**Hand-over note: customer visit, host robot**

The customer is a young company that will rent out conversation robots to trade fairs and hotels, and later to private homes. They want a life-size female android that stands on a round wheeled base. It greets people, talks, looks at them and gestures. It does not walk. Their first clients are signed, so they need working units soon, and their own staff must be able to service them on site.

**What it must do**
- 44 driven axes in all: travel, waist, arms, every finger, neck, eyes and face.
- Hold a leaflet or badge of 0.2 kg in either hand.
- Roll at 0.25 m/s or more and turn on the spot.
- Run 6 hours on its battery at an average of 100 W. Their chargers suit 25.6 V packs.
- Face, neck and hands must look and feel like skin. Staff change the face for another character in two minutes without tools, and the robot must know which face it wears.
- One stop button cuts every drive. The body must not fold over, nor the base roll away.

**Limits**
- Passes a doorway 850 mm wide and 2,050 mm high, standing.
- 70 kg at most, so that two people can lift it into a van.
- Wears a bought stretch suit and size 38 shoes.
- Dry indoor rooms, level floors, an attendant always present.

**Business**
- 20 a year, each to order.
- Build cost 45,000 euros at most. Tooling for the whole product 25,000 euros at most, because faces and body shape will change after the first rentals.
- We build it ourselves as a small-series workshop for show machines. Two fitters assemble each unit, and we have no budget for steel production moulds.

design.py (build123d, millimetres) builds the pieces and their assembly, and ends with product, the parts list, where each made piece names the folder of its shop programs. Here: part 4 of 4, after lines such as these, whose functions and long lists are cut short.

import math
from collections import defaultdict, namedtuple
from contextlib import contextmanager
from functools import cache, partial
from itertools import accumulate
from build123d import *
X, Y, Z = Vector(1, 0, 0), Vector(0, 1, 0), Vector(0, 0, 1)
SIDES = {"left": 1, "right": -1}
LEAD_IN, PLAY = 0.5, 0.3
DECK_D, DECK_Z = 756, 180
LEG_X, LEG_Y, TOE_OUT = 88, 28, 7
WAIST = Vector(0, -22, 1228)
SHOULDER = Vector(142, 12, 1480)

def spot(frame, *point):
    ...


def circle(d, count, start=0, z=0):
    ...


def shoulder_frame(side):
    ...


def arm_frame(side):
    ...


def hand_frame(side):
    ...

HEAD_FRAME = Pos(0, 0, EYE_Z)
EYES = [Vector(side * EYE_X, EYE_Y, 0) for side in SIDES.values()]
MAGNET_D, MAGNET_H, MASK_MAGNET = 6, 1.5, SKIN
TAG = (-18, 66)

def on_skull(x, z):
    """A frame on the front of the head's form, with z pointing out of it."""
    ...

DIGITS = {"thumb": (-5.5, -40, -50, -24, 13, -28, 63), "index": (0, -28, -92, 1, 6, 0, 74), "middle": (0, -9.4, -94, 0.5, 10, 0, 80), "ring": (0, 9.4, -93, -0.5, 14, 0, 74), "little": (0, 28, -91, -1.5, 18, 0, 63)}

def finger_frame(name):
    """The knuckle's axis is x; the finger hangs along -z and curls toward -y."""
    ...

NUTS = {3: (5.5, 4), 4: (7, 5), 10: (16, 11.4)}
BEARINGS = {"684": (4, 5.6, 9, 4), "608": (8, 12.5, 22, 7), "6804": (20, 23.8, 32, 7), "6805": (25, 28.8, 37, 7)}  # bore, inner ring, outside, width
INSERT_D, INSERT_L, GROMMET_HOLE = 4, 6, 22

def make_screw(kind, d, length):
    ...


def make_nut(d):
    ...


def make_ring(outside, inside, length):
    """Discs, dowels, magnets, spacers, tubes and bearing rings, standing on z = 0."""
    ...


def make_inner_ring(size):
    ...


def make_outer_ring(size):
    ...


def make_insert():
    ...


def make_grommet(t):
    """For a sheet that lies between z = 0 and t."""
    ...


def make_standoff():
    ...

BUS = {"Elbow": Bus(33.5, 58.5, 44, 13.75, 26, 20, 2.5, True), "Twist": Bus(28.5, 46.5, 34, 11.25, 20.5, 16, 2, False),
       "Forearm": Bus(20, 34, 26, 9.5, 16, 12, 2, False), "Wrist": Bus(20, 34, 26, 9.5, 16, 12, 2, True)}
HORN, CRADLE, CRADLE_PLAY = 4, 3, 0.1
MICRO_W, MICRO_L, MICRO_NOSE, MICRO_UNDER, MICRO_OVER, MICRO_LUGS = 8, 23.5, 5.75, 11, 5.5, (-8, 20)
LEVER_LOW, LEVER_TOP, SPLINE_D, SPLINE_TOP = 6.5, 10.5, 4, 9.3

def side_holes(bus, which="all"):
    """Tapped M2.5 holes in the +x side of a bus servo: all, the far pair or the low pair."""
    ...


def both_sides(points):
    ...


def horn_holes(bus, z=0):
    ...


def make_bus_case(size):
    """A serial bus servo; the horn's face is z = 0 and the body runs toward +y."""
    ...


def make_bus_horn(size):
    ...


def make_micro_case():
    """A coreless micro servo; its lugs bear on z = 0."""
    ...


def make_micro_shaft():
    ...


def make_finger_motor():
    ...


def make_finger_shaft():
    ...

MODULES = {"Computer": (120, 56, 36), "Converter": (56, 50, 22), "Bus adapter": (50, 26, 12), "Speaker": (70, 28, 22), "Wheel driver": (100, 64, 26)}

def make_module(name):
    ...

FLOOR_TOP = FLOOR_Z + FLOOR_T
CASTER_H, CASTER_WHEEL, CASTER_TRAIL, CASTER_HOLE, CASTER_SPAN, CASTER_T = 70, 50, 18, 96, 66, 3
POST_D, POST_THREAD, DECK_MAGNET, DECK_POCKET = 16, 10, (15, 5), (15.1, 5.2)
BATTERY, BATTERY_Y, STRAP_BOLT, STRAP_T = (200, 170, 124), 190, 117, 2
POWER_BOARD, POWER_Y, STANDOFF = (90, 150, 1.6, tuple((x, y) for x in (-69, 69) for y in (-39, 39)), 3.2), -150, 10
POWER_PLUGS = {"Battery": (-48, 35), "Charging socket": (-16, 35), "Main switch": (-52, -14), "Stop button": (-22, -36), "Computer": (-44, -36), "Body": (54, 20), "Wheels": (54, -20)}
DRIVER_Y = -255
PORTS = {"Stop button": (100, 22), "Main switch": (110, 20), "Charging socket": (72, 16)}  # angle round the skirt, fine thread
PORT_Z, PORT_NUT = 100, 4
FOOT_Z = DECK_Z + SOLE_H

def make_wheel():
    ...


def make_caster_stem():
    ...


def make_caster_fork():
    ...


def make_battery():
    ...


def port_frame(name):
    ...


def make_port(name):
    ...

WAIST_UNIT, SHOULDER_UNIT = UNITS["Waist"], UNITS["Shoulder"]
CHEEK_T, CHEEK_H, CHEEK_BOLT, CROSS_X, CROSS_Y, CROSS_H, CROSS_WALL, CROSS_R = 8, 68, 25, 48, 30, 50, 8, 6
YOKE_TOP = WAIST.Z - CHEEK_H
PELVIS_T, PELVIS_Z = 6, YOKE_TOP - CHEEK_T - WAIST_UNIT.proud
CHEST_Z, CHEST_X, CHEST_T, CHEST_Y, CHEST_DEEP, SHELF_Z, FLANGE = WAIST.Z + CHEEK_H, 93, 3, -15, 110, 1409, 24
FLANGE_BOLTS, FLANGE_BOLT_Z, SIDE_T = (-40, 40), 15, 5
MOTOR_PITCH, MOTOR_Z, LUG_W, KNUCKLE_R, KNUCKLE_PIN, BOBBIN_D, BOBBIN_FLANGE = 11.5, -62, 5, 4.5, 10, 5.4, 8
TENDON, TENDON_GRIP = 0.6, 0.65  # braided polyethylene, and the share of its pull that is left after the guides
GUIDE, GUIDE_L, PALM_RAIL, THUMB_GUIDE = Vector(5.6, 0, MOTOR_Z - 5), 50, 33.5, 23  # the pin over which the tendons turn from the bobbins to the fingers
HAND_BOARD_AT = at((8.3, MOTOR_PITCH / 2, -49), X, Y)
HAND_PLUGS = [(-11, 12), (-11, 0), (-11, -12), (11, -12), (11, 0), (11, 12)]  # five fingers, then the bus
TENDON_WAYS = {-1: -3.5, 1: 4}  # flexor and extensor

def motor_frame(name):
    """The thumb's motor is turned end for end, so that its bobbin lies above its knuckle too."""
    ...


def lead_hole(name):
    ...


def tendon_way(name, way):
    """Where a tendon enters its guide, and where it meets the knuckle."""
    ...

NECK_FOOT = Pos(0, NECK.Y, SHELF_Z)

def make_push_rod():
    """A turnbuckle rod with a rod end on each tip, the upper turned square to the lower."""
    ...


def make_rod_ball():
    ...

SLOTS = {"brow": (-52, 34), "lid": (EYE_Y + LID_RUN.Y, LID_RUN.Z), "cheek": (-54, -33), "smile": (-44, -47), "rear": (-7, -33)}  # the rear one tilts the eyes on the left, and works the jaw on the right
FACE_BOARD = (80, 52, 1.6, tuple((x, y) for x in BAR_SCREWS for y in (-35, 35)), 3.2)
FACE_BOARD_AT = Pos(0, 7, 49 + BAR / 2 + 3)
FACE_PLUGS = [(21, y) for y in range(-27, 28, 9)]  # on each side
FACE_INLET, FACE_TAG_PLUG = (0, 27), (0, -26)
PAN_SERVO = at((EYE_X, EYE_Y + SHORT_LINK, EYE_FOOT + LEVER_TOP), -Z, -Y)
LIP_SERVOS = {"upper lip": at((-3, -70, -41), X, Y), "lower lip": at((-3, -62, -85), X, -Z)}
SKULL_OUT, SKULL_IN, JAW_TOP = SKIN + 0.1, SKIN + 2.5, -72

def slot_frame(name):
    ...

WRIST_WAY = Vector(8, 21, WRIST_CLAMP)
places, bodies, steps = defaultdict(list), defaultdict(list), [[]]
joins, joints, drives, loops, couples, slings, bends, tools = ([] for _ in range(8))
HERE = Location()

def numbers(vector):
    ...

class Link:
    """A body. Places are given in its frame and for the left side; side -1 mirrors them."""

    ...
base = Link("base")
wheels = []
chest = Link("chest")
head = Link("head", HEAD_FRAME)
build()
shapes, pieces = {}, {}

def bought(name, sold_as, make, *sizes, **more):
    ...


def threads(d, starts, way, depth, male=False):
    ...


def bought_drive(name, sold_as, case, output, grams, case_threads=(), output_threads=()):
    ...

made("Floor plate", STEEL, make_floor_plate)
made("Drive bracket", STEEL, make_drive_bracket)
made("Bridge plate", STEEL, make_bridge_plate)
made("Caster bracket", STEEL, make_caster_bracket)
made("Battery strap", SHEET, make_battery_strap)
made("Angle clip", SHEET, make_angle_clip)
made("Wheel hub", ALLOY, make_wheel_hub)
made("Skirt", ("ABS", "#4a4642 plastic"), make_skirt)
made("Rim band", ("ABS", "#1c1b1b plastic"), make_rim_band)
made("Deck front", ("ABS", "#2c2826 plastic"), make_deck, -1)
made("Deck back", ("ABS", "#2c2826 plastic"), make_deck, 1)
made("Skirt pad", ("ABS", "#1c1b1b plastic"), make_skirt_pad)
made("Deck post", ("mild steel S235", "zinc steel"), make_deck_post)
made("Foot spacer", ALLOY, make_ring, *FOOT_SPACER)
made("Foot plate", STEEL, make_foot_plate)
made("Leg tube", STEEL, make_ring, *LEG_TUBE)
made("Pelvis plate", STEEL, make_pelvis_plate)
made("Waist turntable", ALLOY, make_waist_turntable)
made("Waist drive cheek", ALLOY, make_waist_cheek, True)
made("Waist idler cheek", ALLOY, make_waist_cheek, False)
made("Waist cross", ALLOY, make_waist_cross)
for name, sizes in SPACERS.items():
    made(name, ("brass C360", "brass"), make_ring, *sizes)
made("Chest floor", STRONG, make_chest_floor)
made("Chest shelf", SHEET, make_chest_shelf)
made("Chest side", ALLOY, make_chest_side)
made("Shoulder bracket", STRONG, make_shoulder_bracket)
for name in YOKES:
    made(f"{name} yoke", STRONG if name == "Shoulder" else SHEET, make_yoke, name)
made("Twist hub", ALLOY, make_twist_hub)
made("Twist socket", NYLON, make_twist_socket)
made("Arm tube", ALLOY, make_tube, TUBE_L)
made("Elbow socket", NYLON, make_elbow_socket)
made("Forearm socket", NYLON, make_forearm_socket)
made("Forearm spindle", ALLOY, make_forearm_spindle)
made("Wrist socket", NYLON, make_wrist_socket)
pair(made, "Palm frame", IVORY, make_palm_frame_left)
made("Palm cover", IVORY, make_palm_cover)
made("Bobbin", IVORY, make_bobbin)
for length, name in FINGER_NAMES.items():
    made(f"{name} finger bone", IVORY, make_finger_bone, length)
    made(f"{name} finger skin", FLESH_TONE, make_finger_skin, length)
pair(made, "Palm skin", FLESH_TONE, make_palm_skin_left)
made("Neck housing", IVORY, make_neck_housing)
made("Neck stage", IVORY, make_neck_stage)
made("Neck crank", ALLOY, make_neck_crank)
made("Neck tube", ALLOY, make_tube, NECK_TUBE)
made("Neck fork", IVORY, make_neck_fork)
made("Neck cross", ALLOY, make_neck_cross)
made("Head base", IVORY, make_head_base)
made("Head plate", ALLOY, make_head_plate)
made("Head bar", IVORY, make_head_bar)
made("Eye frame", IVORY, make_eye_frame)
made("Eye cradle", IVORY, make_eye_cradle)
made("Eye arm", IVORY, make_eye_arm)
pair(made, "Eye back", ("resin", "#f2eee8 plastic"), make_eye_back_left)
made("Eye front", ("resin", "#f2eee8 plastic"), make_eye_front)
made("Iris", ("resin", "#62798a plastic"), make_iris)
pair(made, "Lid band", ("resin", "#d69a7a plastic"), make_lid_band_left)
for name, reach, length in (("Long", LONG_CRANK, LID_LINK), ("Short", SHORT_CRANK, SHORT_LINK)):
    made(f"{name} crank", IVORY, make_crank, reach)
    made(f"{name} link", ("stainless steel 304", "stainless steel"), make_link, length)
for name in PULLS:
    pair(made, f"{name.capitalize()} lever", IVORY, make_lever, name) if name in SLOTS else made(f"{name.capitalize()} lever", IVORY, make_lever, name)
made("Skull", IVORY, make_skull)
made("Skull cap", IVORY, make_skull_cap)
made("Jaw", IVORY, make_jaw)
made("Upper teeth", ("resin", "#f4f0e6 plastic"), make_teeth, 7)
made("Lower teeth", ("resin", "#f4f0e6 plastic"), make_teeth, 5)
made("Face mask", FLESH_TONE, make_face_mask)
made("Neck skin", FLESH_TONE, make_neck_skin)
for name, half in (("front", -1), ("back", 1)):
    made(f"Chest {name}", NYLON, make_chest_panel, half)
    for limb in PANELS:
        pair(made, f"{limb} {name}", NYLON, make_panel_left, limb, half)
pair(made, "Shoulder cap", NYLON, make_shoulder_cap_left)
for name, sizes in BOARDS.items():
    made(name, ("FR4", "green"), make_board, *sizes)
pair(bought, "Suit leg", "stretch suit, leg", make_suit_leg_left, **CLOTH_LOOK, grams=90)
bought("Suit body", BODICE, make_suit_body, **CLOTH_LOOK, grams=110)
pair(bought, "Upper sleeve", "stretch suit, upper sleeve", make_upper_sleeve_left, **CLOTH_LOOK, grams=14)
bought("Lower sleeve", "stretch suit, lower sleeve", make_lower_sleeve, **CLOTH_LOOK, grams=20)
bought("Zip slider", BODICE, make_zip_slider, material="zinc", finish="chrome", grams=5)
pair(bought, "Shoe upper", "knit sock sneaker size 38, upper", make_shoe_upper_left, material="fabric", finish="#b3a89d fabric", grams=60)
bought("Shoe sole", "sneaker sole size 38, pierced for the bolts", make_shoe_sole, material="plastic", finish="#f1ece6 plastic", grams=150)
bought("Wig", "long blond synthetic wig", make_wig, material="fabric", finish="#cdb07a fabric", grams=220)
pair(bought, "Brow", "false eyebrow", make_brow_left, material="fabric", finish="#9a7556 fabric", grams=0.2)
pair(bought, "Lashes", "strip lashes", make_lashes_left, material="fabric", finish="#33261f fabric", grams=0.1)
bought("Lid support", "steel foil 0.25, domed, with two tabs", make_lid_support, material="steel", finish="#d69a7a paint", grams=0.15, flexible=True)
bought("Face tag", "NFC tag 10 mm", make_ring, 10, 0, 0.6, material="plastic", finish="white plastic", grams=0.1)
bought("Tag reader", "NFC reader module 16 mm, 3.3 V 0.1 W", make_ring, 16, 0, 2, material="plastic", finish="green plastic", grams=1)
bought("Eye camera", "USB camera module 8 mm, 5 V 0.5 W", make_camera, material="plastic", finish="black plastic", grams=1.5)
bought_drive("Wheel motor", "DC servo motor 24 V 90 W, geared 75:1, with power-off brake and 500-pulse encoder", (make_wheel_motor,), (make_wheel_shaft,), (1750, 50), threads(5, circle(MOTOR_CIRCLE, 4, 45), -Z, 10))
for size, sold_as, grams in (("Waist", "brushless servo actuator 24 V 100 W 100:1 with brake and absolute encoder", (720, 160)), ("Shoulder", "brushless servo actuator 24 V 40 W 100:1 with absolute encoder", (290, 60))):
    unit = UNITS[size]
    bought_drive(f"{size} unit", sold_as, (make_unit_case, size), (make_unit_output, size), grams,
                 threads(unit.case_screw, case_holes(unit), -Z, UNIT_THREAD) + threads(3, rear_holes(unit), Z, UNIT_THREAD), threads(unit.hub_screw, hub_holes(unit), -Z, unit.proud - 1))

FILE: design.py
for size, sold_as, grams in (("Elbow", "bus servo 12 V 270:1 10.6 N m with idler", (150, 15)), ("Twist", "bus servo 12 V 350:1 4.4 N m", (76, 6)),
                             ("Forearm", "bus servo 12 V 290:1 1 N m", (21, 2)), ("Wrist", "bus servo 12 V 290:1 1 N m with idler", (21, 4))):
    bus = BUS[size]
    bought_drive(f"{size} servo", sold_as, (make_bus_case, size), (make_bus_horn, size), grams, [t for p, way in both_sides(side_holes(bus)) for t in threads(2.5, [p], -way, 4)],
                 threads(bus.screw, horn_holes(bus), -Z, HORN - PLAY) + threads(bus.screw, horn_holes(bus, -2 * HORN - bus.deep), Z, HORN - PLAY) * bus.idler)
bought_drive("Face servo", "coreless micro servo 6 V 0.3 N m, metal gears", (make_micro_case,), (make_micro_shaft,), (7.5, 0.5), (), threads(2, [SPLINE_TOP * Z], -Z, 5))
bought_drive("Finger motor", "micro servo gearmotor 10 x 8 mm 6 V 256:1 with driver and position sensor", (make_finger_motor,), (make_finger_shaft,), (11, 0.3))
bought("Wheel", "wheel 150 x 32 with rubber tyre", make_wheel, material="plastic", finish="#202020 rubber", grams=480)
CASTER = "sprung swivel caster 50 mm with M10 stem"
bought("Caster stem", CASTER, make_caster_stem, material="steel", finish="zinc steel", grams=60, threads=threads(10, [CASTER_H * Z], Z, 15, True))
bought("Caster fork", CASTER, make_caster_fork, material="steel", finish="zinc steel", grams=80)
bought("Caster wheel", CASTER, make_ring, CASTER_WHEEL, 6.2, 20, material="plastic", finish="grey rubber", grams=45)
PUSH_ROD = "M3 turnbuckle rod with two ball ends"
bought("Push rod", PUSH_ROD, make_push_rod, material="steel", finish="steel", grams=12)
bought("Rod ball", PUSH_ROD, make_rod_ball, material="steel", finish="steel", grams=1.5)
bought("Battery", "LiFePO4 battery 25.6 V 30 Ah with protection and thermistor", make_battery, material="plastic", finish="#27508f plastic", grams=6500)
for name, size, sold_as, grams in (("Computer", "Computer", "fanless computer 9 to 36 V 25 W with wireless link", 380), ("Converter 12 V", "Converter", "DC converter 24 V to 12 V 15 A", 120),
                                   ("Converter 6 V", "Converter", "DC converter 24 V to 6 V 8 A", 120), ("Bus adapter", "Bus adapter", "USB adapter for CAN, servo bus and I2C, 5 V 1 W, with fused outlets for 12 V and 6 V", 25),
                                   ("Speaker", "Speaker", "USB speaker 5 V 3 W with amplifier and microphones", 70), ("Wheel driver", "Wheel driver", "dual motor driver 24 V 2 x 10 A with brake outputs", 190)):
    bought(name, sold_as, make_module, size, material="aluminium", finish="#8d9199 paint", grams=grams)
for name, sold_as, finish in (("Stop button", "latching emergency stop button 22 mm, 24 V 5 A", "red plastic"), ("Main switch", "round rocker switch 20 mm, 24 V 20 A", "black plastic"), ("Charging socket", "panel socket GX16, 29 V 7 A", "chrome")):
    d = PORTS[name][1]
    fine = {"d": d, "pitch": 1, "from": [0, 0, 0]}
    bought(name, sold_as, make_port, name, material="plastic", finish=finish, grams=20, threads=[{**fine, "male": True, "to": [0, 0, -30]}])
    bought(f"{name} nut", f"ring nut M{d}x1", make_ring, d + 2 * PORT_NUT, d, PORT_NUT, material="plastic", finish="black plastic", grams=1.5, threads=[{**fine, "male": False, "to": [0, 0, PORT_NUT]}])
bought("Standoff", "hexagon standoff M3 x 10, male and female", make_standoff, material="brass", finish="brass", grams=2, threads=threads(3, [(0, 0, 0)], -Z, 4, True) + threads(3, [STANDOFF * Z], -Z, 6))
bought("Insert M3", f"INSERT M3x{INSERT_L}", make_insert)
bought("Knuckle pin", f"coiled spring pin 2 x {KNUCKLE_PIN}, ISO 8750", make_ring, 2, 0, KNUCKLE_PIN, material="stainless steel", finish="steel", grams=0.2)
bought("Guide pin", f"ISO2338 2x{GUIDE_L}", make_ring, 2, 0, GUIDE_L)
for t in (CHEST_T, SIDE_T, PELVIS_T):
    bought(f"Grommet for {t} mm", f"EPDM grommet, hole {GROMMET_HOLE}, sheet {t}", make_grommet, t, material="rubber", finish="black rubber", grams=2)
bought("Eye shaft", "ISO2338 3x32", make_ring, 3, 0, 32)
for d in NUTS:
    bought(f"Lock nut M{d}", f"ISO10511 M{d}", make_nut, d)
for d, high in ((MAGNET_D, MAGNET_H), (MAGNET_D, round(2 * MAGNET_H)), (3, 1), DECK_MAGNET):
    bought(f"Magnet {d}x{high}", f"MAGNET {d}x{high}", make_ring, d, 0, high)
for size in BEARINGS:
    bought(f"Bearing {size} inner ring", f"BEARING {size}", make_inner_ring, size)
    bought(f"Bearing {size} outer ring", f"BEARING {size}", make_outer_ring, size)
STANDARDS = {"Cap": "ISO4762", "Button": "ISO7380", "Flat": "ISO10642", "Set": "ISO4026", "Tapping": "TAPPING"}
for name in places:
    if " screw " in name:
        kind, _, size = name.split()
        bought(name, f"{STANDARDS[kind]} {size}", make_screw, kind, *map(float, size.lstrip("M").split("x")))


def copies(name):
    shape = shapes[name]()
    return [place * shape for place in places[name]]


# Rails
#   25.6 V, 20 A  battery (own protection) > fuse 20 A > main switch > power board; the charging socket joins behind a fuse of 5 A
#   25.6 V, 1 A   computer, behind a fuse of 3 A, up the right leg; it stays on when the stop button is pressed
#   25.6 V, 8 A   relay > fuse 10 A > wheel driver: two wheel motors with their brakes and encoders
#   25.6 V, 10 A  relay > fuse 15 A > left leg > chest: three waist and four shoulder actuators (own drivers, encoders, waist brakes), both converters
#   12 V, 15 A    left converter > bus adapter, which fuses each outlet > three neck servos and four bus servos in each arm (own drivers and encoders)
#   6 V, 8 A      right converter > bus adapter, likewise > face board (14 face servos, tag reader) and two hand boards (five finger motors each)
#   5 V, 2 A      computer's USB > bus adapter, speaker with microphones, two eye cameras
# The stop button lies in the relay's coil circuit: it cuts every drive, and the brakes of wheels and waist fall in.
# CAN runs from the bus adapter to the actuators and, down the right leg, to the wheel driver; I2C to the face board.
# The servo bus goes from servo to servo through the neck and down each arm; a fourth core in it takes the 6 V on to the hand board.
cables = []
# Plugs of the waist units: the unit's axis, its output's face from the gimbal's centre, how far behind the case's front, a side, and degrees from it
WAIST_PLUGS = {"roll out": (Y, CROSS_Y, 30, X, -15), "pitch in": (X, CROSS_X, 30, Y, 15), "pitch out": (X, CROSS_X, 24, -Y, 45), "yaw in": (-Z, CHEEK_H + CHEEK_T, 24, -Y, -60)}
LEAD_OUT = 9
ARM_LOOP, ARM_LOOP_D = Vector(64, -22, SHELF_Z + 13), 32  # the service loop of each arm's servo lead


def cable(d, *runs, finish="black rubber", shift=Vector()):
    """runs: a link, then the points that the cable passes on it, then the next link, and so on."""
    stations = []
    for entry in runs:
        if isinstance(entry, Link):
            link = entry
        else:
            stations.append((link.name, link.point(entry) + shift))
    points = [p for _, p in stations]
    heading = lambda k: sum(((b - a).normalized() for a, b in zip(points[max(k - 1, 0):k + 1], points[max(k, 1):k + 2])), Vector()).normalized()
    cables.append({"d": d, "finish": finish, "through": [[name, numbers(p), numbers(heading(k))] for k, (name, p) in enumerate(stations)]})


def servo_lead(across, *runs):
    """Return, supply and signal, side by side."""
    for k, colour in enumerate(("black", "red", "white")):
        cable(0.8, *runs, finish=f"{colour} rubber", shift=0.8 * (k - 1) * across)


def plug(name, rise=30):
    foot = Vector(*POWER_PLUGS[name], FLOOR_TOP + STANDOFF + POWER_BOARD[2]) + POWER_Y * Y
    return foot, foot + rise * Z


def waist_plug(name):
    """The lead leaves the unit's case square to it."""
    axis, reach, back, side, angle = WAIST_PLUGS[name]
    out = side.rotate(Axis((0, 0, 0), axis), angle)
    foot = WAIST + (reach + WAIST_UNIT.proud + back) * axis + (WAIST_UNIT.d / 2 - 1) * out
    return foot, foot + LEAD_OUT * out


def wire_base():
    for side, finish in ((-1, "red rubber"), (1, "black rubber")):
        foot, top = (p - side * 3.6 * X for p in plug("Battery", 45))
        post = Vector(side * 60, BATTERY_Y - BATTERY[1] / 2 - 8, FLOOR_TOP + 90)
        cable(5, base, post, post - 30 * Y, (side * 14 - 30, -40, 122), top, foot, finish=finish)
    for k, (name, d) in enumerate((("Stop button", 4), ("Main switch", 7), ("Charging socket", 5))):
        back, lane = spot(port_frame(name), 0, 0, -30), (-134, -146, 134)[k]
        cable(d, base, back, spot(port_frame(name), 0, 0, -48), (lane, 282 - 20 * (k == 1), 104), (lane, 180, 112), (lane, -40, 116), *plug(name, 50)[::-1])
    driver = Vector(0, DRIVER_Y + MODULES["Wheel driver"][1] / 2, FLOOR_TOP + 14)
    cable(6, base, *plug("Wheels"), driver + Vector(25, 22, 22), driver + Vector(25, 8, 2), driver + 25 * X)
    for side in SIDES.values():
        cable(7, Link("base", HERE, side), (50, DRIVER_Y, FLOOR_TOP + 16), (90, DRIVER_Y + 20, 56), (104, -160, 60), (84, -70, 70), (44, -48, 75), (42, -22, 75))
    cable(6, base, spot(port_frame("Charging socket"), 0, 0, 6), spot(port_frame("Charging socket"), 0, 0, 40), (150, 450, 40), (130, 530, 3), (20, 600, 3), (-120, 590, 3), finish="red rubber")


def wire_trunk():
    table, cross = Link("waist turntable"), Link("waist cross")
    bore, hub = PELVIS_Z - WAIST_UNIT.long, Vector(0, WAIST.Y, 0)

    def spine(side):
        """Up a leg tube, in a loop under the yaw unit, and through its hollow shaft and the cross to the chest."""
        fixed, turning, middle, top = (Link(link.name, HERE, side) for link in (base, table, cross, chest))
        return [fixed, (40, -40, 135), (LEG_X - 8, LEG_Y - 14, 124), (LEG_X, LEG_Y, 150), (LEG_X, LEG_Y, FOOT_Z + 40), (LEG_X, LEG_Y, PELVIS_Z - 30), (LEG_X, LEG_Y, PELVIS_Z + 10), (LEG_X, 6, 1172), (82, -24, 1158),
                (68, -42, 1116), (44, -42, 1076), (14, -27, 1072), hub + (3.6, 0, bore - 6), turning, hub + (3.6, 0, YOKE_TOP + 6), middle, hub + (8, 0, WAIST.Z), hub + (20, 2, WAIST.Z + 36),
                top, (48, -4, 1280), (56, 21, CHEST_Z - 4), (56, 24, CHEST_Z + 12)]

    side_of = lambda side, y, z: Vector(side * (CHEST_X - 11), y, z)
    cable(6.5, base, *plug("Body", 50), *spine(1), chest, (66, 34, 1330), side_of(1, 28, 1350), side_of(1, 13, 1352))
    cable(5, base, *plug("Computer", 50), *spine(-1), chest, (-48, 26, 1322), (-40, 18, 1324), (-40, 6, 1324))
    cable(3.5, base, (-25, DRIVER_Y + 32, FLOOR_TOP + 14), (-25, DRIVER_Y + 44, 60), (-14, -190, 84), (-34, -186, 84), *plug("Computer", 24)[::-1])
    cable(5, chest, side_of(1, -43, 1364), (72, -58, 1366), (0, -62, 1366), (-72, -58, 1366), side_of(-1, -43, 1364))
    cable(4.5, chest, side_of(1, 13, 1336), (76, 27, 1326), (60, 28, 1306), (60, 28, 1290), (42, 46, 1280), (20, 44, 1278), (20, 44, 1262))
    # From unit to unit the lead lies in one free bow, with no tie on it and slack for the joints between
    cable(4.5, chest, *waist_plug("roll out"), (65, 51, 1245), table, (82, 43, 1245), *waist_plug("pitch in")[::-1])
    cable(4.5, table, *waist_plug("pitch out"), (83, -70, 1172), (81, -74, 1151), base, (72, -68, 1132), (57, -56, 1121), *waist_plug("yaw in")[::-1])
    cable(3.5, chest, (10, -30, 1335), (10, -32, 1360), (10, -36, SHELF_Z - 15))
    cable(3.5, chest, (-10, -45, 1335), (-12, -60, 1352), (-14, -78, 1396), (-20, -78, 1416), (-20, -70, 1422))
    for side in SIDES.values():
        cable(4, Link("chest", HERE, side), (CHEST_X - 22, -30, 1368), (50, -32, 1380), (36, -36, 1397), (25, -36, 1399))


def wire_arm(hand, side):
    half, arm_at = Link("chest", HERE, side), arm_frame(1)
    shoulder, upper, fore = (Link(f"{hand} {name}", frame, side) for name, frame in (("shoulder", shoulder_frame(1)), ("upper arm", arm_at), ("forearm", arm_at)))
    stem, palm_link = (Link(f"{hand} {name}", hand_frame(1), side) for name in ("wrist stem", "hand"))
    cable(4.5, half, (CHEST_X - 11, 13, 1368), (76, 26, 1384), (60, 27, SHELF_Z - 8), (60, 27, SHELF_Z + 8), (68, 24, 1436), (68, 18, SHOULDER.Z - 26))
    cable(3.5, half, (55, SHOULDER.Y - 18, SHOULDER.Z - 10), (44, -8, 1458), (62, -10, 1436), (CHEST_X - 6, 0, 1431), (CHEST_X + 8, 0, 1431), (112, -6, 1440), shoulder, (-24, -10, -27), (-20, -8, -17))
    slack = [ARM_LOOP + p for p in circle(ARM_LOOP_D, 8, 180)[:5]]  # it lies untied over the shelf, and pays out through the side as the arm rises
    cable(4, half, (18, -23, 1399), (40, 4, 1392), (49, 17, 1397), (52, 21, SHELF_Z - 2), (51, 17, SHELF_Z + 9), (49, 5, 1423), *slack, (82, -6, 1424), (CHEST_X - 3, 4, 1426), (CHEST_X + 8, 8, 1430), (112, 12, 1438),
          upper, (-28, 12, -50), (-24, 20, -66), (-20, 27, -77), (-14, 28, -78))
    cable(3.5, upper, (-14, 23, -84), (-21, 22, -88), (-24, 16, -106), (-26.5, 4, -132), (-26.5, 0, -176), (-18, 18, -198), (0, 26, -225), (0, 23, -238), (0, 16.5, -242))
    cable(3.5, upper, (0, 16.5, -250), (0, 25, -254), fore, (0, 27, -275), (-16, 19, -304), (-26, 0, -328), (-23, 10, -352), (-15, 14, -362), (-6, 8, -362))
    cable(3, fore, (-6, 8, -366), (-13, 16, -376), (-6, 20, -412), WRIST_WAY + (0, 0, 10), WRIST_WAY - (0, 0, 5), stem, (0, 18.5, 34), (0, 18.5, 23), (-4, 12.5, 19))
    cable(3, stem, (10, 6, 11), palm_link, (13.5, 12, 4), (13, 16, -16), (11.5, 18, -32), spot(HAND_BOARD_AT, *HAND_PLUGS[-1], 2.5))
    for name, (x, y) in zip(DIGITS, HAND_PLUGS):
        y0, end = motor_frame(name).position.Y, spot(HAND_BOARD_AT, x, y, 2.5)
        out, hole = HAND_BOARD_AT.position.Y + math.copysign(17.5, x), lead_hole(name)
        servo_lead(Z, palm_link, hole, hole + 3 * X, (7, out, max(end.Z + 2, -54)), (10.4, out, end.Z), end)
        finger = Link(f"{hand} {name} bone", hand_frame(1) * finger_frame(name), side)
        for way in TENDON_WAYS:
            wound, lug, turn = way * (BOBBIN_D + TENDON) / 2, way * (KNUCKLE_R + TENDON / 2), 1 + TENDON / 2
            if name == "thumb":
                run = [spot(motor_frame(name), wound, 0, 3.5), palm_link]
            else:
                pin = GUIDE + (y0 + wound) * Y
                run = [(0, pin.Y, pin.Z + turn), palm_link, pin + turn * Z, pin + turn * X, pin + (-0.6, 0, -3.2)]
            cable(TENDON, Link(f"{hand} {name} bobbin", hand_frame(1), side), *run, *tendon_way(name, way), finger, (0, 0.7 * lug, -0.7 * abs(lug)), (0, way * TENDON / 2, -5.4), (0, way * TENDON / 2, -10), finish="white fabric")

def wire_head():
    column = Link("neck column", NECK_FOOT)
    for x, d, start, end in ((0, 4.5, (0, -23, 1399), spot(FACE_BOARD_AT, *FACE_INLET, 6)), (4.5, 2.5, (30, -10, 1335), EYES[0]), (-4.5, 2.5, (-30, -10, 1335), EYES[1])):
        way = math.copysign(1, x)
        tail = [(0, 0, 10), (0, 44, 34), (0, 54, 54), (0, 46, 70), end] if not x else [(x, -16, -10), (way * 6, -42, 4), (way * 18, -49, 4), (way * 28, -49, 2), end + 13 * Y, end + 4 * Y]
        cable(d, chest, start, (way * 26, -17, 1384), (way * 38, 12, 1382), (way * 56 + x, 24, SHELF_Z - 6), (way * 56 + x, 24, SHELF_Z + 8), (way * 44, -10 + x, 1436), column, (x, -30, 50), (x, -22, 110), (x, -21, 170), (x, -27, 205),
              head, (x, -13, -58), (x, -10, -40), *tail)
    cable(3, chest, (8, -23, 1399), (12, -18, 1388), (6, -12, 1384))
    cable(3, chest, (14, -23, 1399), (28, -12, 1388), (38, 16, 1386), (56, 28.5, SHELF_Z - 6), (56, 28.5, SHELF_Z + 8), (44, -16, 1438), column, (20, -27, 40), (14, -17, 42))
    cable(3, column, (14, -17, 62), (11, -27, 62), (0, -34, 62), (-11, -27, 62), (-14, -17, 62))
    cable(1.6, head, spot(FACE_BOARD_AT, *FACE_TAG_PLUG, 5), (-6, -44, 72), spot(on_skull(*TAG), 0, 0, -12), spot(on_skull(*TAG), 0, 0, -SKULL_IN - 1.2))
    for side in SIDES.values():
        half, lip = Link("head", HEAD_FRAME, side), "upper lip" if side > 0 else "lower lip"
        ends = [[half, spot(slot_frame(name), 0, 6, -MICRO_UNDER - 5), spot(slot_frame(name), 0, 6, -MICRO_UNDER)] for name in SLOTS]
        ends.append([Link("eye cradle", HEAD_FRAME, side), (26, -32, 12), spot(PAN_SERVO, 0, 6, -MICRO_UNDER)])
        ends.append([head, (-4, -36, -50), head if side > 0 else Link("jaw bone", HEAD_FRAME), spot(LIP_SERVOS[lip], 0, 14, -MICRO_UNDER - 4), spot(LIP_SERVOS[lip], 0, 14, -MICRO_UNDER)])
        for k, ((x, y), end) in enumerate(zip(FACE_PLUGS, ends)):
            lane, socket = 3.5 + 1.7 * k, spot(FACE_BOARD_AT, x, y, FACE_BOARD[2] + 4)
            servo_lead(Y, half, socket, socket + Vector(-2, 4, 6), (lane, 44, 68), (lane, 52, 56), (lane, 46, 38), (min(lane, 7), 4, 14 - 2 * k), *end)


wire_base()
wire_trunk()
wire_head()
for hand, side in SIDES.items():
    wire_arm(hand, side)


def both(**values):
    return {f"{hand} {name.replace('_', ' ')}": value for hand in SIDES for name, value in values.items()}


def fingers(angle):
    return both(**{name: angle / 2 if name == "thumb" else angle for name in DIGITS})


REST = {entry["joint"]: 0 for entry in drives if "wheel" not in entry["joint"]}
WAVING = {"right shoulder pitch": 50, "right shoulder roll": 35, "right elbow": 105, "right forearm twist": 60, "left shoulder roll": 12, "waist yaw": -14, "neck yaw": 12, "neck roll": 4, **both(smile=7, brow=6)}
GREETING = [
    (1.2, {"roll": 300, **both(shoulder_roll=12, eye_pan=-15), "neck yaw": -12}),
    (1.2, {**WAVING, "right arm twist": 25, "right wrist": -14, "jaw": 8}),
    (0.5, {**WAVING, "right arm twist": -15, "right wrist": 14, "upper lip": 8, **both(lid=45)}),
    (0.5, {**WAVING, "right arm twist": 25, "right wrist": -14, "jaw": 10, "lower lip": -8}),
    (1.4, {**both(shoulder_pitch=20, shoulder_roll=16, elbow=80, arm_twist=20, forearm_twist=50, wrist=-10, cheek=-6), **fingers(45),
           "waist yaw": 12, "waist pitch": 8, "waist roll": 4, "neck yaw": -8, "neck pitch": 12, "neck roll": -6, "eye tilt": 8, "jaw": 3}),
    (1.4, {})]
show = [{"move": {**REST, **move}, "seconds": seconds} for seconds, move in GREETING]

if __name__ == "__main__":
    assembly = Compound(children=[
        *copies("Floor plate"),  # Floor plate
        *copies("Angle clip"),  # Angle clip
        *copies("Button screw M4x6"),  # Button screw M4x6
        *copies("Caster bracket"),  # Caster bracket
        *copies("Caster stem"),  # Caster stem
        *copies("Caster fork"),  # Caster fork
        *copies("Caster wheel"),  # Caster wheel
        *copies("Lock nut M10"),  # Lock nut M10
        *copies("Button screw M5x8"),  # Button screw M5x8
        *copies("Drive bracket"),  # Drive bracket
        *copies("Wheel motor case"),  # Wheel motor case
        *copies("Wheel motor output"),  # Wheel motor output
        *copies("Cap screw M5x12"),  # Cap screw M5x12
        *copies("Wheel hub"),  # Wheel hub
        *copies("Set screw M4x5"),  # Set screw M4x5
        *copies("Wheel"),  # Wheel
        *copies("Button screw M5x10"),  # Button screw M5x10
        *copies("Bridge plate"),  # Bridge plate
        *copies("Flat screw M5x14"),  # Flat screw M5x14
        *copies("Battery"),  # Battery
        *copies("Battery strap"),  # Battery strap
        *copies("Standoff"),  # Standoff
        *copies("Power board"),  # Power board
        *copies("Button screw M3x6"),  # Button screw M3x6
        *copies("Wheel driver"),  # Wheel driver
        *copies("Skirt"),  # Skirt
        *copies("Rim band"),  # Rim band
        *copies("Skirt pad"),  # Skirt pad
        *copies("Tapping screw 2.9x9.5"),  # Tapping screw 2.9x9.5
        *copies("Stop button"),  # Stop button
        *copies("Stop button nut"),  # Stop button nut
        *copies("Main switch"),  # Main switch
        *copies("Main switch nut"),  # Main switch nut
        *copies("Charging socket"),  # Charging socket
        *copies("Charging socket nut"),  # Charging socket nut
        *copies("Deck post"),  # Deck post
        *copies("Button screw M5x12"),  # Button screw M5x12
        *copies("Deck front"),  # Deck front
        *copies("Magnet 15x5"),  # Magnet 15x5
        *copies("Deck back"),  # Deck back
        *copies("Shoe sole"),  # Shoe sole
        *copies("Foot spacer"),  # Foot spacer
        *copies("Pelvis plate"),  # Pelvis plate
        *copies("Leg tube"),  # Leg tube
        *copies("Foot plate"),  # Foot plate
        *copies("Cap screw M8x60"),  # Cap screw M8x60
        *copies("Grommet for 6 mm"),  # Grommet for 6 mm
        *copies("Waist unit case"),  # Waist unit case
        *copies("Waist unit output"),  # Waist unit output
        *copies("Button screw M4x12"),  # Button screw M4x12
        *copies("Waist turntable"),  # Waist turntable
        *copies("Waist drive cheek"),  # Waist drive cheek
        *copies("Waist idler cheek"),  # Waist idler cheek
        *copies("Flat screw M4x16"),  # Flat screw M4x16
        *copies("Flat screw M4x14"),  # Flat screw M4x14
        *copies("Cap screw M5x16"),  # Cap screw M5x16
        *copies("Waist cross"),  # Waist cross
        *copies("Waist spacer"),  # Waist spacer
        *copies("Bearing 608 inner ring"),  # Bearing 608 inner ring
        *copies("Bearing 608 outer ring"),  # Bearing 608 outer ring
        *copies("Cap screw M8x20"),  # Cap screw M8x20
        *copies("Chest floor"),  # Chest floor
        *copies("Grommet for 3 mm"),  # Grommet for 3 mm
        *copies("Computer"),  # Computer
        *copies("Button screw M3x5"),  # Button screw M3x5
        *copies("Chest shelf"),  # Chest shelf
        *copies("Speaker"),  # Speaker
        *copies("Bus adapter"),  # Bus adapter
        *copies("Neck housing"),  # Neck housing
        *copies("Twist servo case"),  # Twist servo case
        *copies("Twist servo output"),  # Twist servo output
        *copies("Button screw M2.5x6"),  # Button screw M2.5x6
        *copies("Bearing 6805 inner ring"),  # Bearing 6805 inner ring
        *copies("Bearing 6805 outer ring"),  # Bearing 6805 outer ring
        *copies("Neck stage"),  # Neck stage
        *copies("Cap screw M2x6"),  # Cap screw M2x6
        *copies("Neck crank"),  # Neck crank
        *copies("Neck tube"),  # Neck tube
        *copies("Cap screw M4x35"),  # Cap screw M4x35
        *copies("Lock nut M4"),  # Lock nut M4
        *copies("Tapping screw 2.9x13"),  # Tapping screw 2.9x13
        *copies("Chest side"),  # Chest side
        *copies("Grommet for 5 mm"),  # Grommet for 5 mm
        *copies("Shoulder unit case"),  # Shoulder unit case
        *copies("Shoulder unit output"),  # Shoulder unit output
        *copies("Button screw M3x10"),  # Button screw M3x10
        *copies("Converter 12 V"),  # Converter 12 V
        *copies("Button screw M4x14"),  # Button screw M4x14
        *copies("Converter 6 V"),  # Converter 6 V
        *copies("Neck fork"),  # Neck fork
        *copies("Neck cross"),  # Neck cross
        *copies("Pivot spacer"),  # Pivot spacer
        *copies("Bearing 684 inner ring"),  # Bearing 684 inner ring
        *copies("Bearing 684 outer ring"),  # Bearing 684 outer ring
        *copies("Head base"),  # Head base
        *copies("Insert M3"),  # Insert M3
        *copies("Head plate"),  # Head plate
        *copies("Head bar"),  # Head bar
        *copies("Eye frame"),  # Eye frame
        *copies("Face servo case"),  # Face servo case
        *copies("Face servo output"),  # Face servo output
        *copies("Tapping screw 2.2x6.5"),  # Tapping screw 2.2x6.5
        *copies("Upper lip lever"),  # Upper lip lever
        *copies("Cap screw M2x5"),  # Cap screw M2x5
        *copies("Magnet 6x1.5"),  # Magnet 6x1.5
        *copies("Upper teeth"),  # Upper teeth
        *copies("Eye cradle"),  # Eye cradle
        *copies("Short crank"),  # Short crank
        *copies("Eye shaft"),  # Eye shaft
        *copies("Lid band left"),  # Lid band left
        *copies("Magnet 3x1"),  # Magnet 3x1
        *copies("Eye back left"),  # Eye back left
        *copies("Eye camera"),  # Eye camera
        *copies("Eye front"),  # Eye front
        *copies("Iris"),  # Iris
        *copies("Eye arm"),  # Eye arm
        *copies("Eye bush"),  # Eye bush
        *copies("Tapping screw 2.2x9.5"),  # Tapping screw 2.2x9.5
        *copies("Short link"),  # Short link
        *copies("Link bush"),  # Link bush
        *copies("Lid band right"),  # Lid band right
        *copies("Eye back right"),  # Eye back right
        *copies("Brow lever left"),  # Brow lever left
        *copies("Smile lever left"),  # Smile lever left
        *copies("Cheek lever left"),  # Cheek lever left
        *copies("Long crank"),  # Long crank
        *copies("Long link"),  # Long link
        *copies("Brow lever right"),  # Brow lever right
        *copies("Smile lever right"),  # Smile lever right
        *copies("Cheek lever right"),  # Cheek lever right
        *copies("Jaw"),  # Jaw
        *copies("Lower lip lever"),  # Lower lip lever
        *copies("Lower teeth"),  # Lower teeth
        *copies("Jaw spacer"),  # Jaw spacer
        *copies("Button screw M4x20"),  # Button screw M4x20
        *copies("Face board"),  # Face board
        *copies("Push rod"),  # Push rod
        *copies("Rod ball"),  # Rod ball
        *copies("Cap screw M3x14"),  # Cap screw M3x14
        *copies("Cap screw M3x16"),  # Cap screw M3x16
        *copies("Skull"),  # Skull
        *copies("Tag reader"),  # Tag reader
        *copies("Skull cap"),  # Skull cap
        *copies("Shoulder bracket"),  # Shoulder bracket
        *copies("Cap screw M4x10"),  # Cap screw M4x10
        *copies("Twist socket"),  # Twist socket
        *copies("Arm tube"),  # Arm tube
        *copies("Elbow socket"),  # Elbow socket
        *copies("Twist hub"),  # Twist hub
        *copies("Elbow servo case"),  # Elbow servo case
        *copies("Elbow servo output"),  # Elbow servo output
        *copies("Shoulder yoke"),  # Shoulder yoke
        *copies("Button screw M4x10"),  # Button screw M4x10
        *copies("Forearm socket"),  # Forearm socket
        *copies("Elbow yoke"),  # Elbow yoke
        *copies("Forearm servo case"),  # Forearm servo case
        *copies("Forearm servo output"),  # Forearm servo output
        *copies("Forearm spindle"),  # Forearm spindle
        *copies("Bearing 6804 inner ring"),  # Bearing 6804 inner ring
        *copies("Bearing 6804 outer ring"),  # Bearing 6804 outer ring
        *copies("Wrist socket"),  # Wrist socket
        *copies("Cap screw M3x30"),  # Cap screw M3x30
        *copies("Lock nut M3"),  # Lock nut M3
        *copies("Wrist servo case"),  # Wrist servo case
        *copies("Wrist servo output"),  # Wrist servo output
        *copies("Palm frame left"),  # Palm frame left
        *copies("Guide pin"),  # Guide pin
        *copies("Finger motor case"),  # Finger motor case
        *copies("Finger motor output"),  # Finger motor output
        *copies("Bobbin"),  # Bobbin
        *copies("Short finger bone"),  # Short finger bone
        *copies("Knuckle pin"),  # Knuckle pin
        *copies("Medium finger bone"),  # Medium finger bone
        *copies("Long finger bone"),  # Long finger bone
        *copies("Palm cover"),  # Palm cover
        *copies("Hand board"),  # Hand board
        *copies("Wrist yoke"),  # Wrist yoke
        *copies("Palm skin left"),  # Palm skin left
        *copies("Short finger skin"),  # Short finger skin
        *copies("Medium finger skin"),  # Medium finger skin
        *copies("Long finger skin"),  # Long finger skin
        *copies("Forearm front left"),  # Forearm front left
        *copies("Forearm back left"),  # Forearm back left
        *copies("Upper arm front left"),  # Upper arm front left
        *copies("Upper arm back left"),  # Upper arm back left
        *copies("Shoulder cap left"),  # Shoulder cap left
        *copies("Button screw M3x8"),  # Button screw M3x8
        *copies("Palm frame right"),  # Palm frame right
        *copies("Palm skin right"),  # Palm skin right
        *copies("Forearm front right"),  # Forearm front right
        *copies("Forearm back right"),  # Forearm back right
        *copies("Upper arm front right"),  # Upper arm front right
        *copies("Upper arm back right"),  # Upper arm back right
        *copies("Shoulder cap right"),  # Shoulder cap right
        *copies("Chest front"),  # Chest front
        *copies("Chest back"),  # Chest back
        *copies("Neck skin"),  # Neck skin
        *copies("Shoe upper left"),  # Shoe upper left
        *copies("Shin front left"),  # Shin front left
        *copies("Shin back left"),  # Shin back left
        *copies("Thigh front left"),  # Thigh front left
        *copies("Thigh back left"),  # Thigh back left
        *copies("Hip front left"),  # Hip front left
        *copies("Hip back left"),  # Hip back left
        *copies("Shoe upper right"),  # Shoe upper right
        *copies("Shin front right"),  # Shin front right
        *copies("Shin back right"),  # Shin back right
        *copies("Thigh front right"),  # Thigh front right
        *copies("Thigh back right"),  # Thigh back right
        *copies("Hip front right"),  # Hip front right
        *copies("Hip back right"),  # Hip back right
        *copies("Suit leg left"),  # Suit leg left
        *copies("Suit leg right"),  # Suit leg right
        *copies("Suit body"),  # Suit body
        *copies("Zip slider"),  # Zip slider
        *copies("Upper sleeve left"),  # Upper sleeve left
        *copies("Lower sleeve"),  # Lower sleeve
        *copies("Upper sleeve right"),  # Upper sleeve right
        *copies("Face mask"),  # Face mask
        *copies("Magnet 6x3"),  # Magnet 6x3
        *copies("Face tag"),  # Face tag
        *copies("Lid support"),  # Lid support
        *copies("Brow left"),  # Brow left
        *copies("Lashes left"),  # Lashes left
        *copies("Brow right"),  # Brow right
        *copies("Lashes right"),  # Lashes right
        *copies("Wig"),  # Wig
    ])
    product = {
        "name": "Life-size social android on a wheeled base", "yearly": 20,
        "pieces": pieces, "bodies": bodies, "joins": joins, "joints": joints, "drives": drives, "loops": loops, "couples": couples, "slings": slings, "bends": bends, "tools": tools,
        "rolls": {"along": [0, -1, 0], "wheels": wheels}, "cables": cables, "order": steps[0], "show": show,
        "spec": {"grams": 62000, "size": [DECK_D, DECK_D, 1830], "volts": 25.6, "watts": 100, "run_hours": 6},
    }
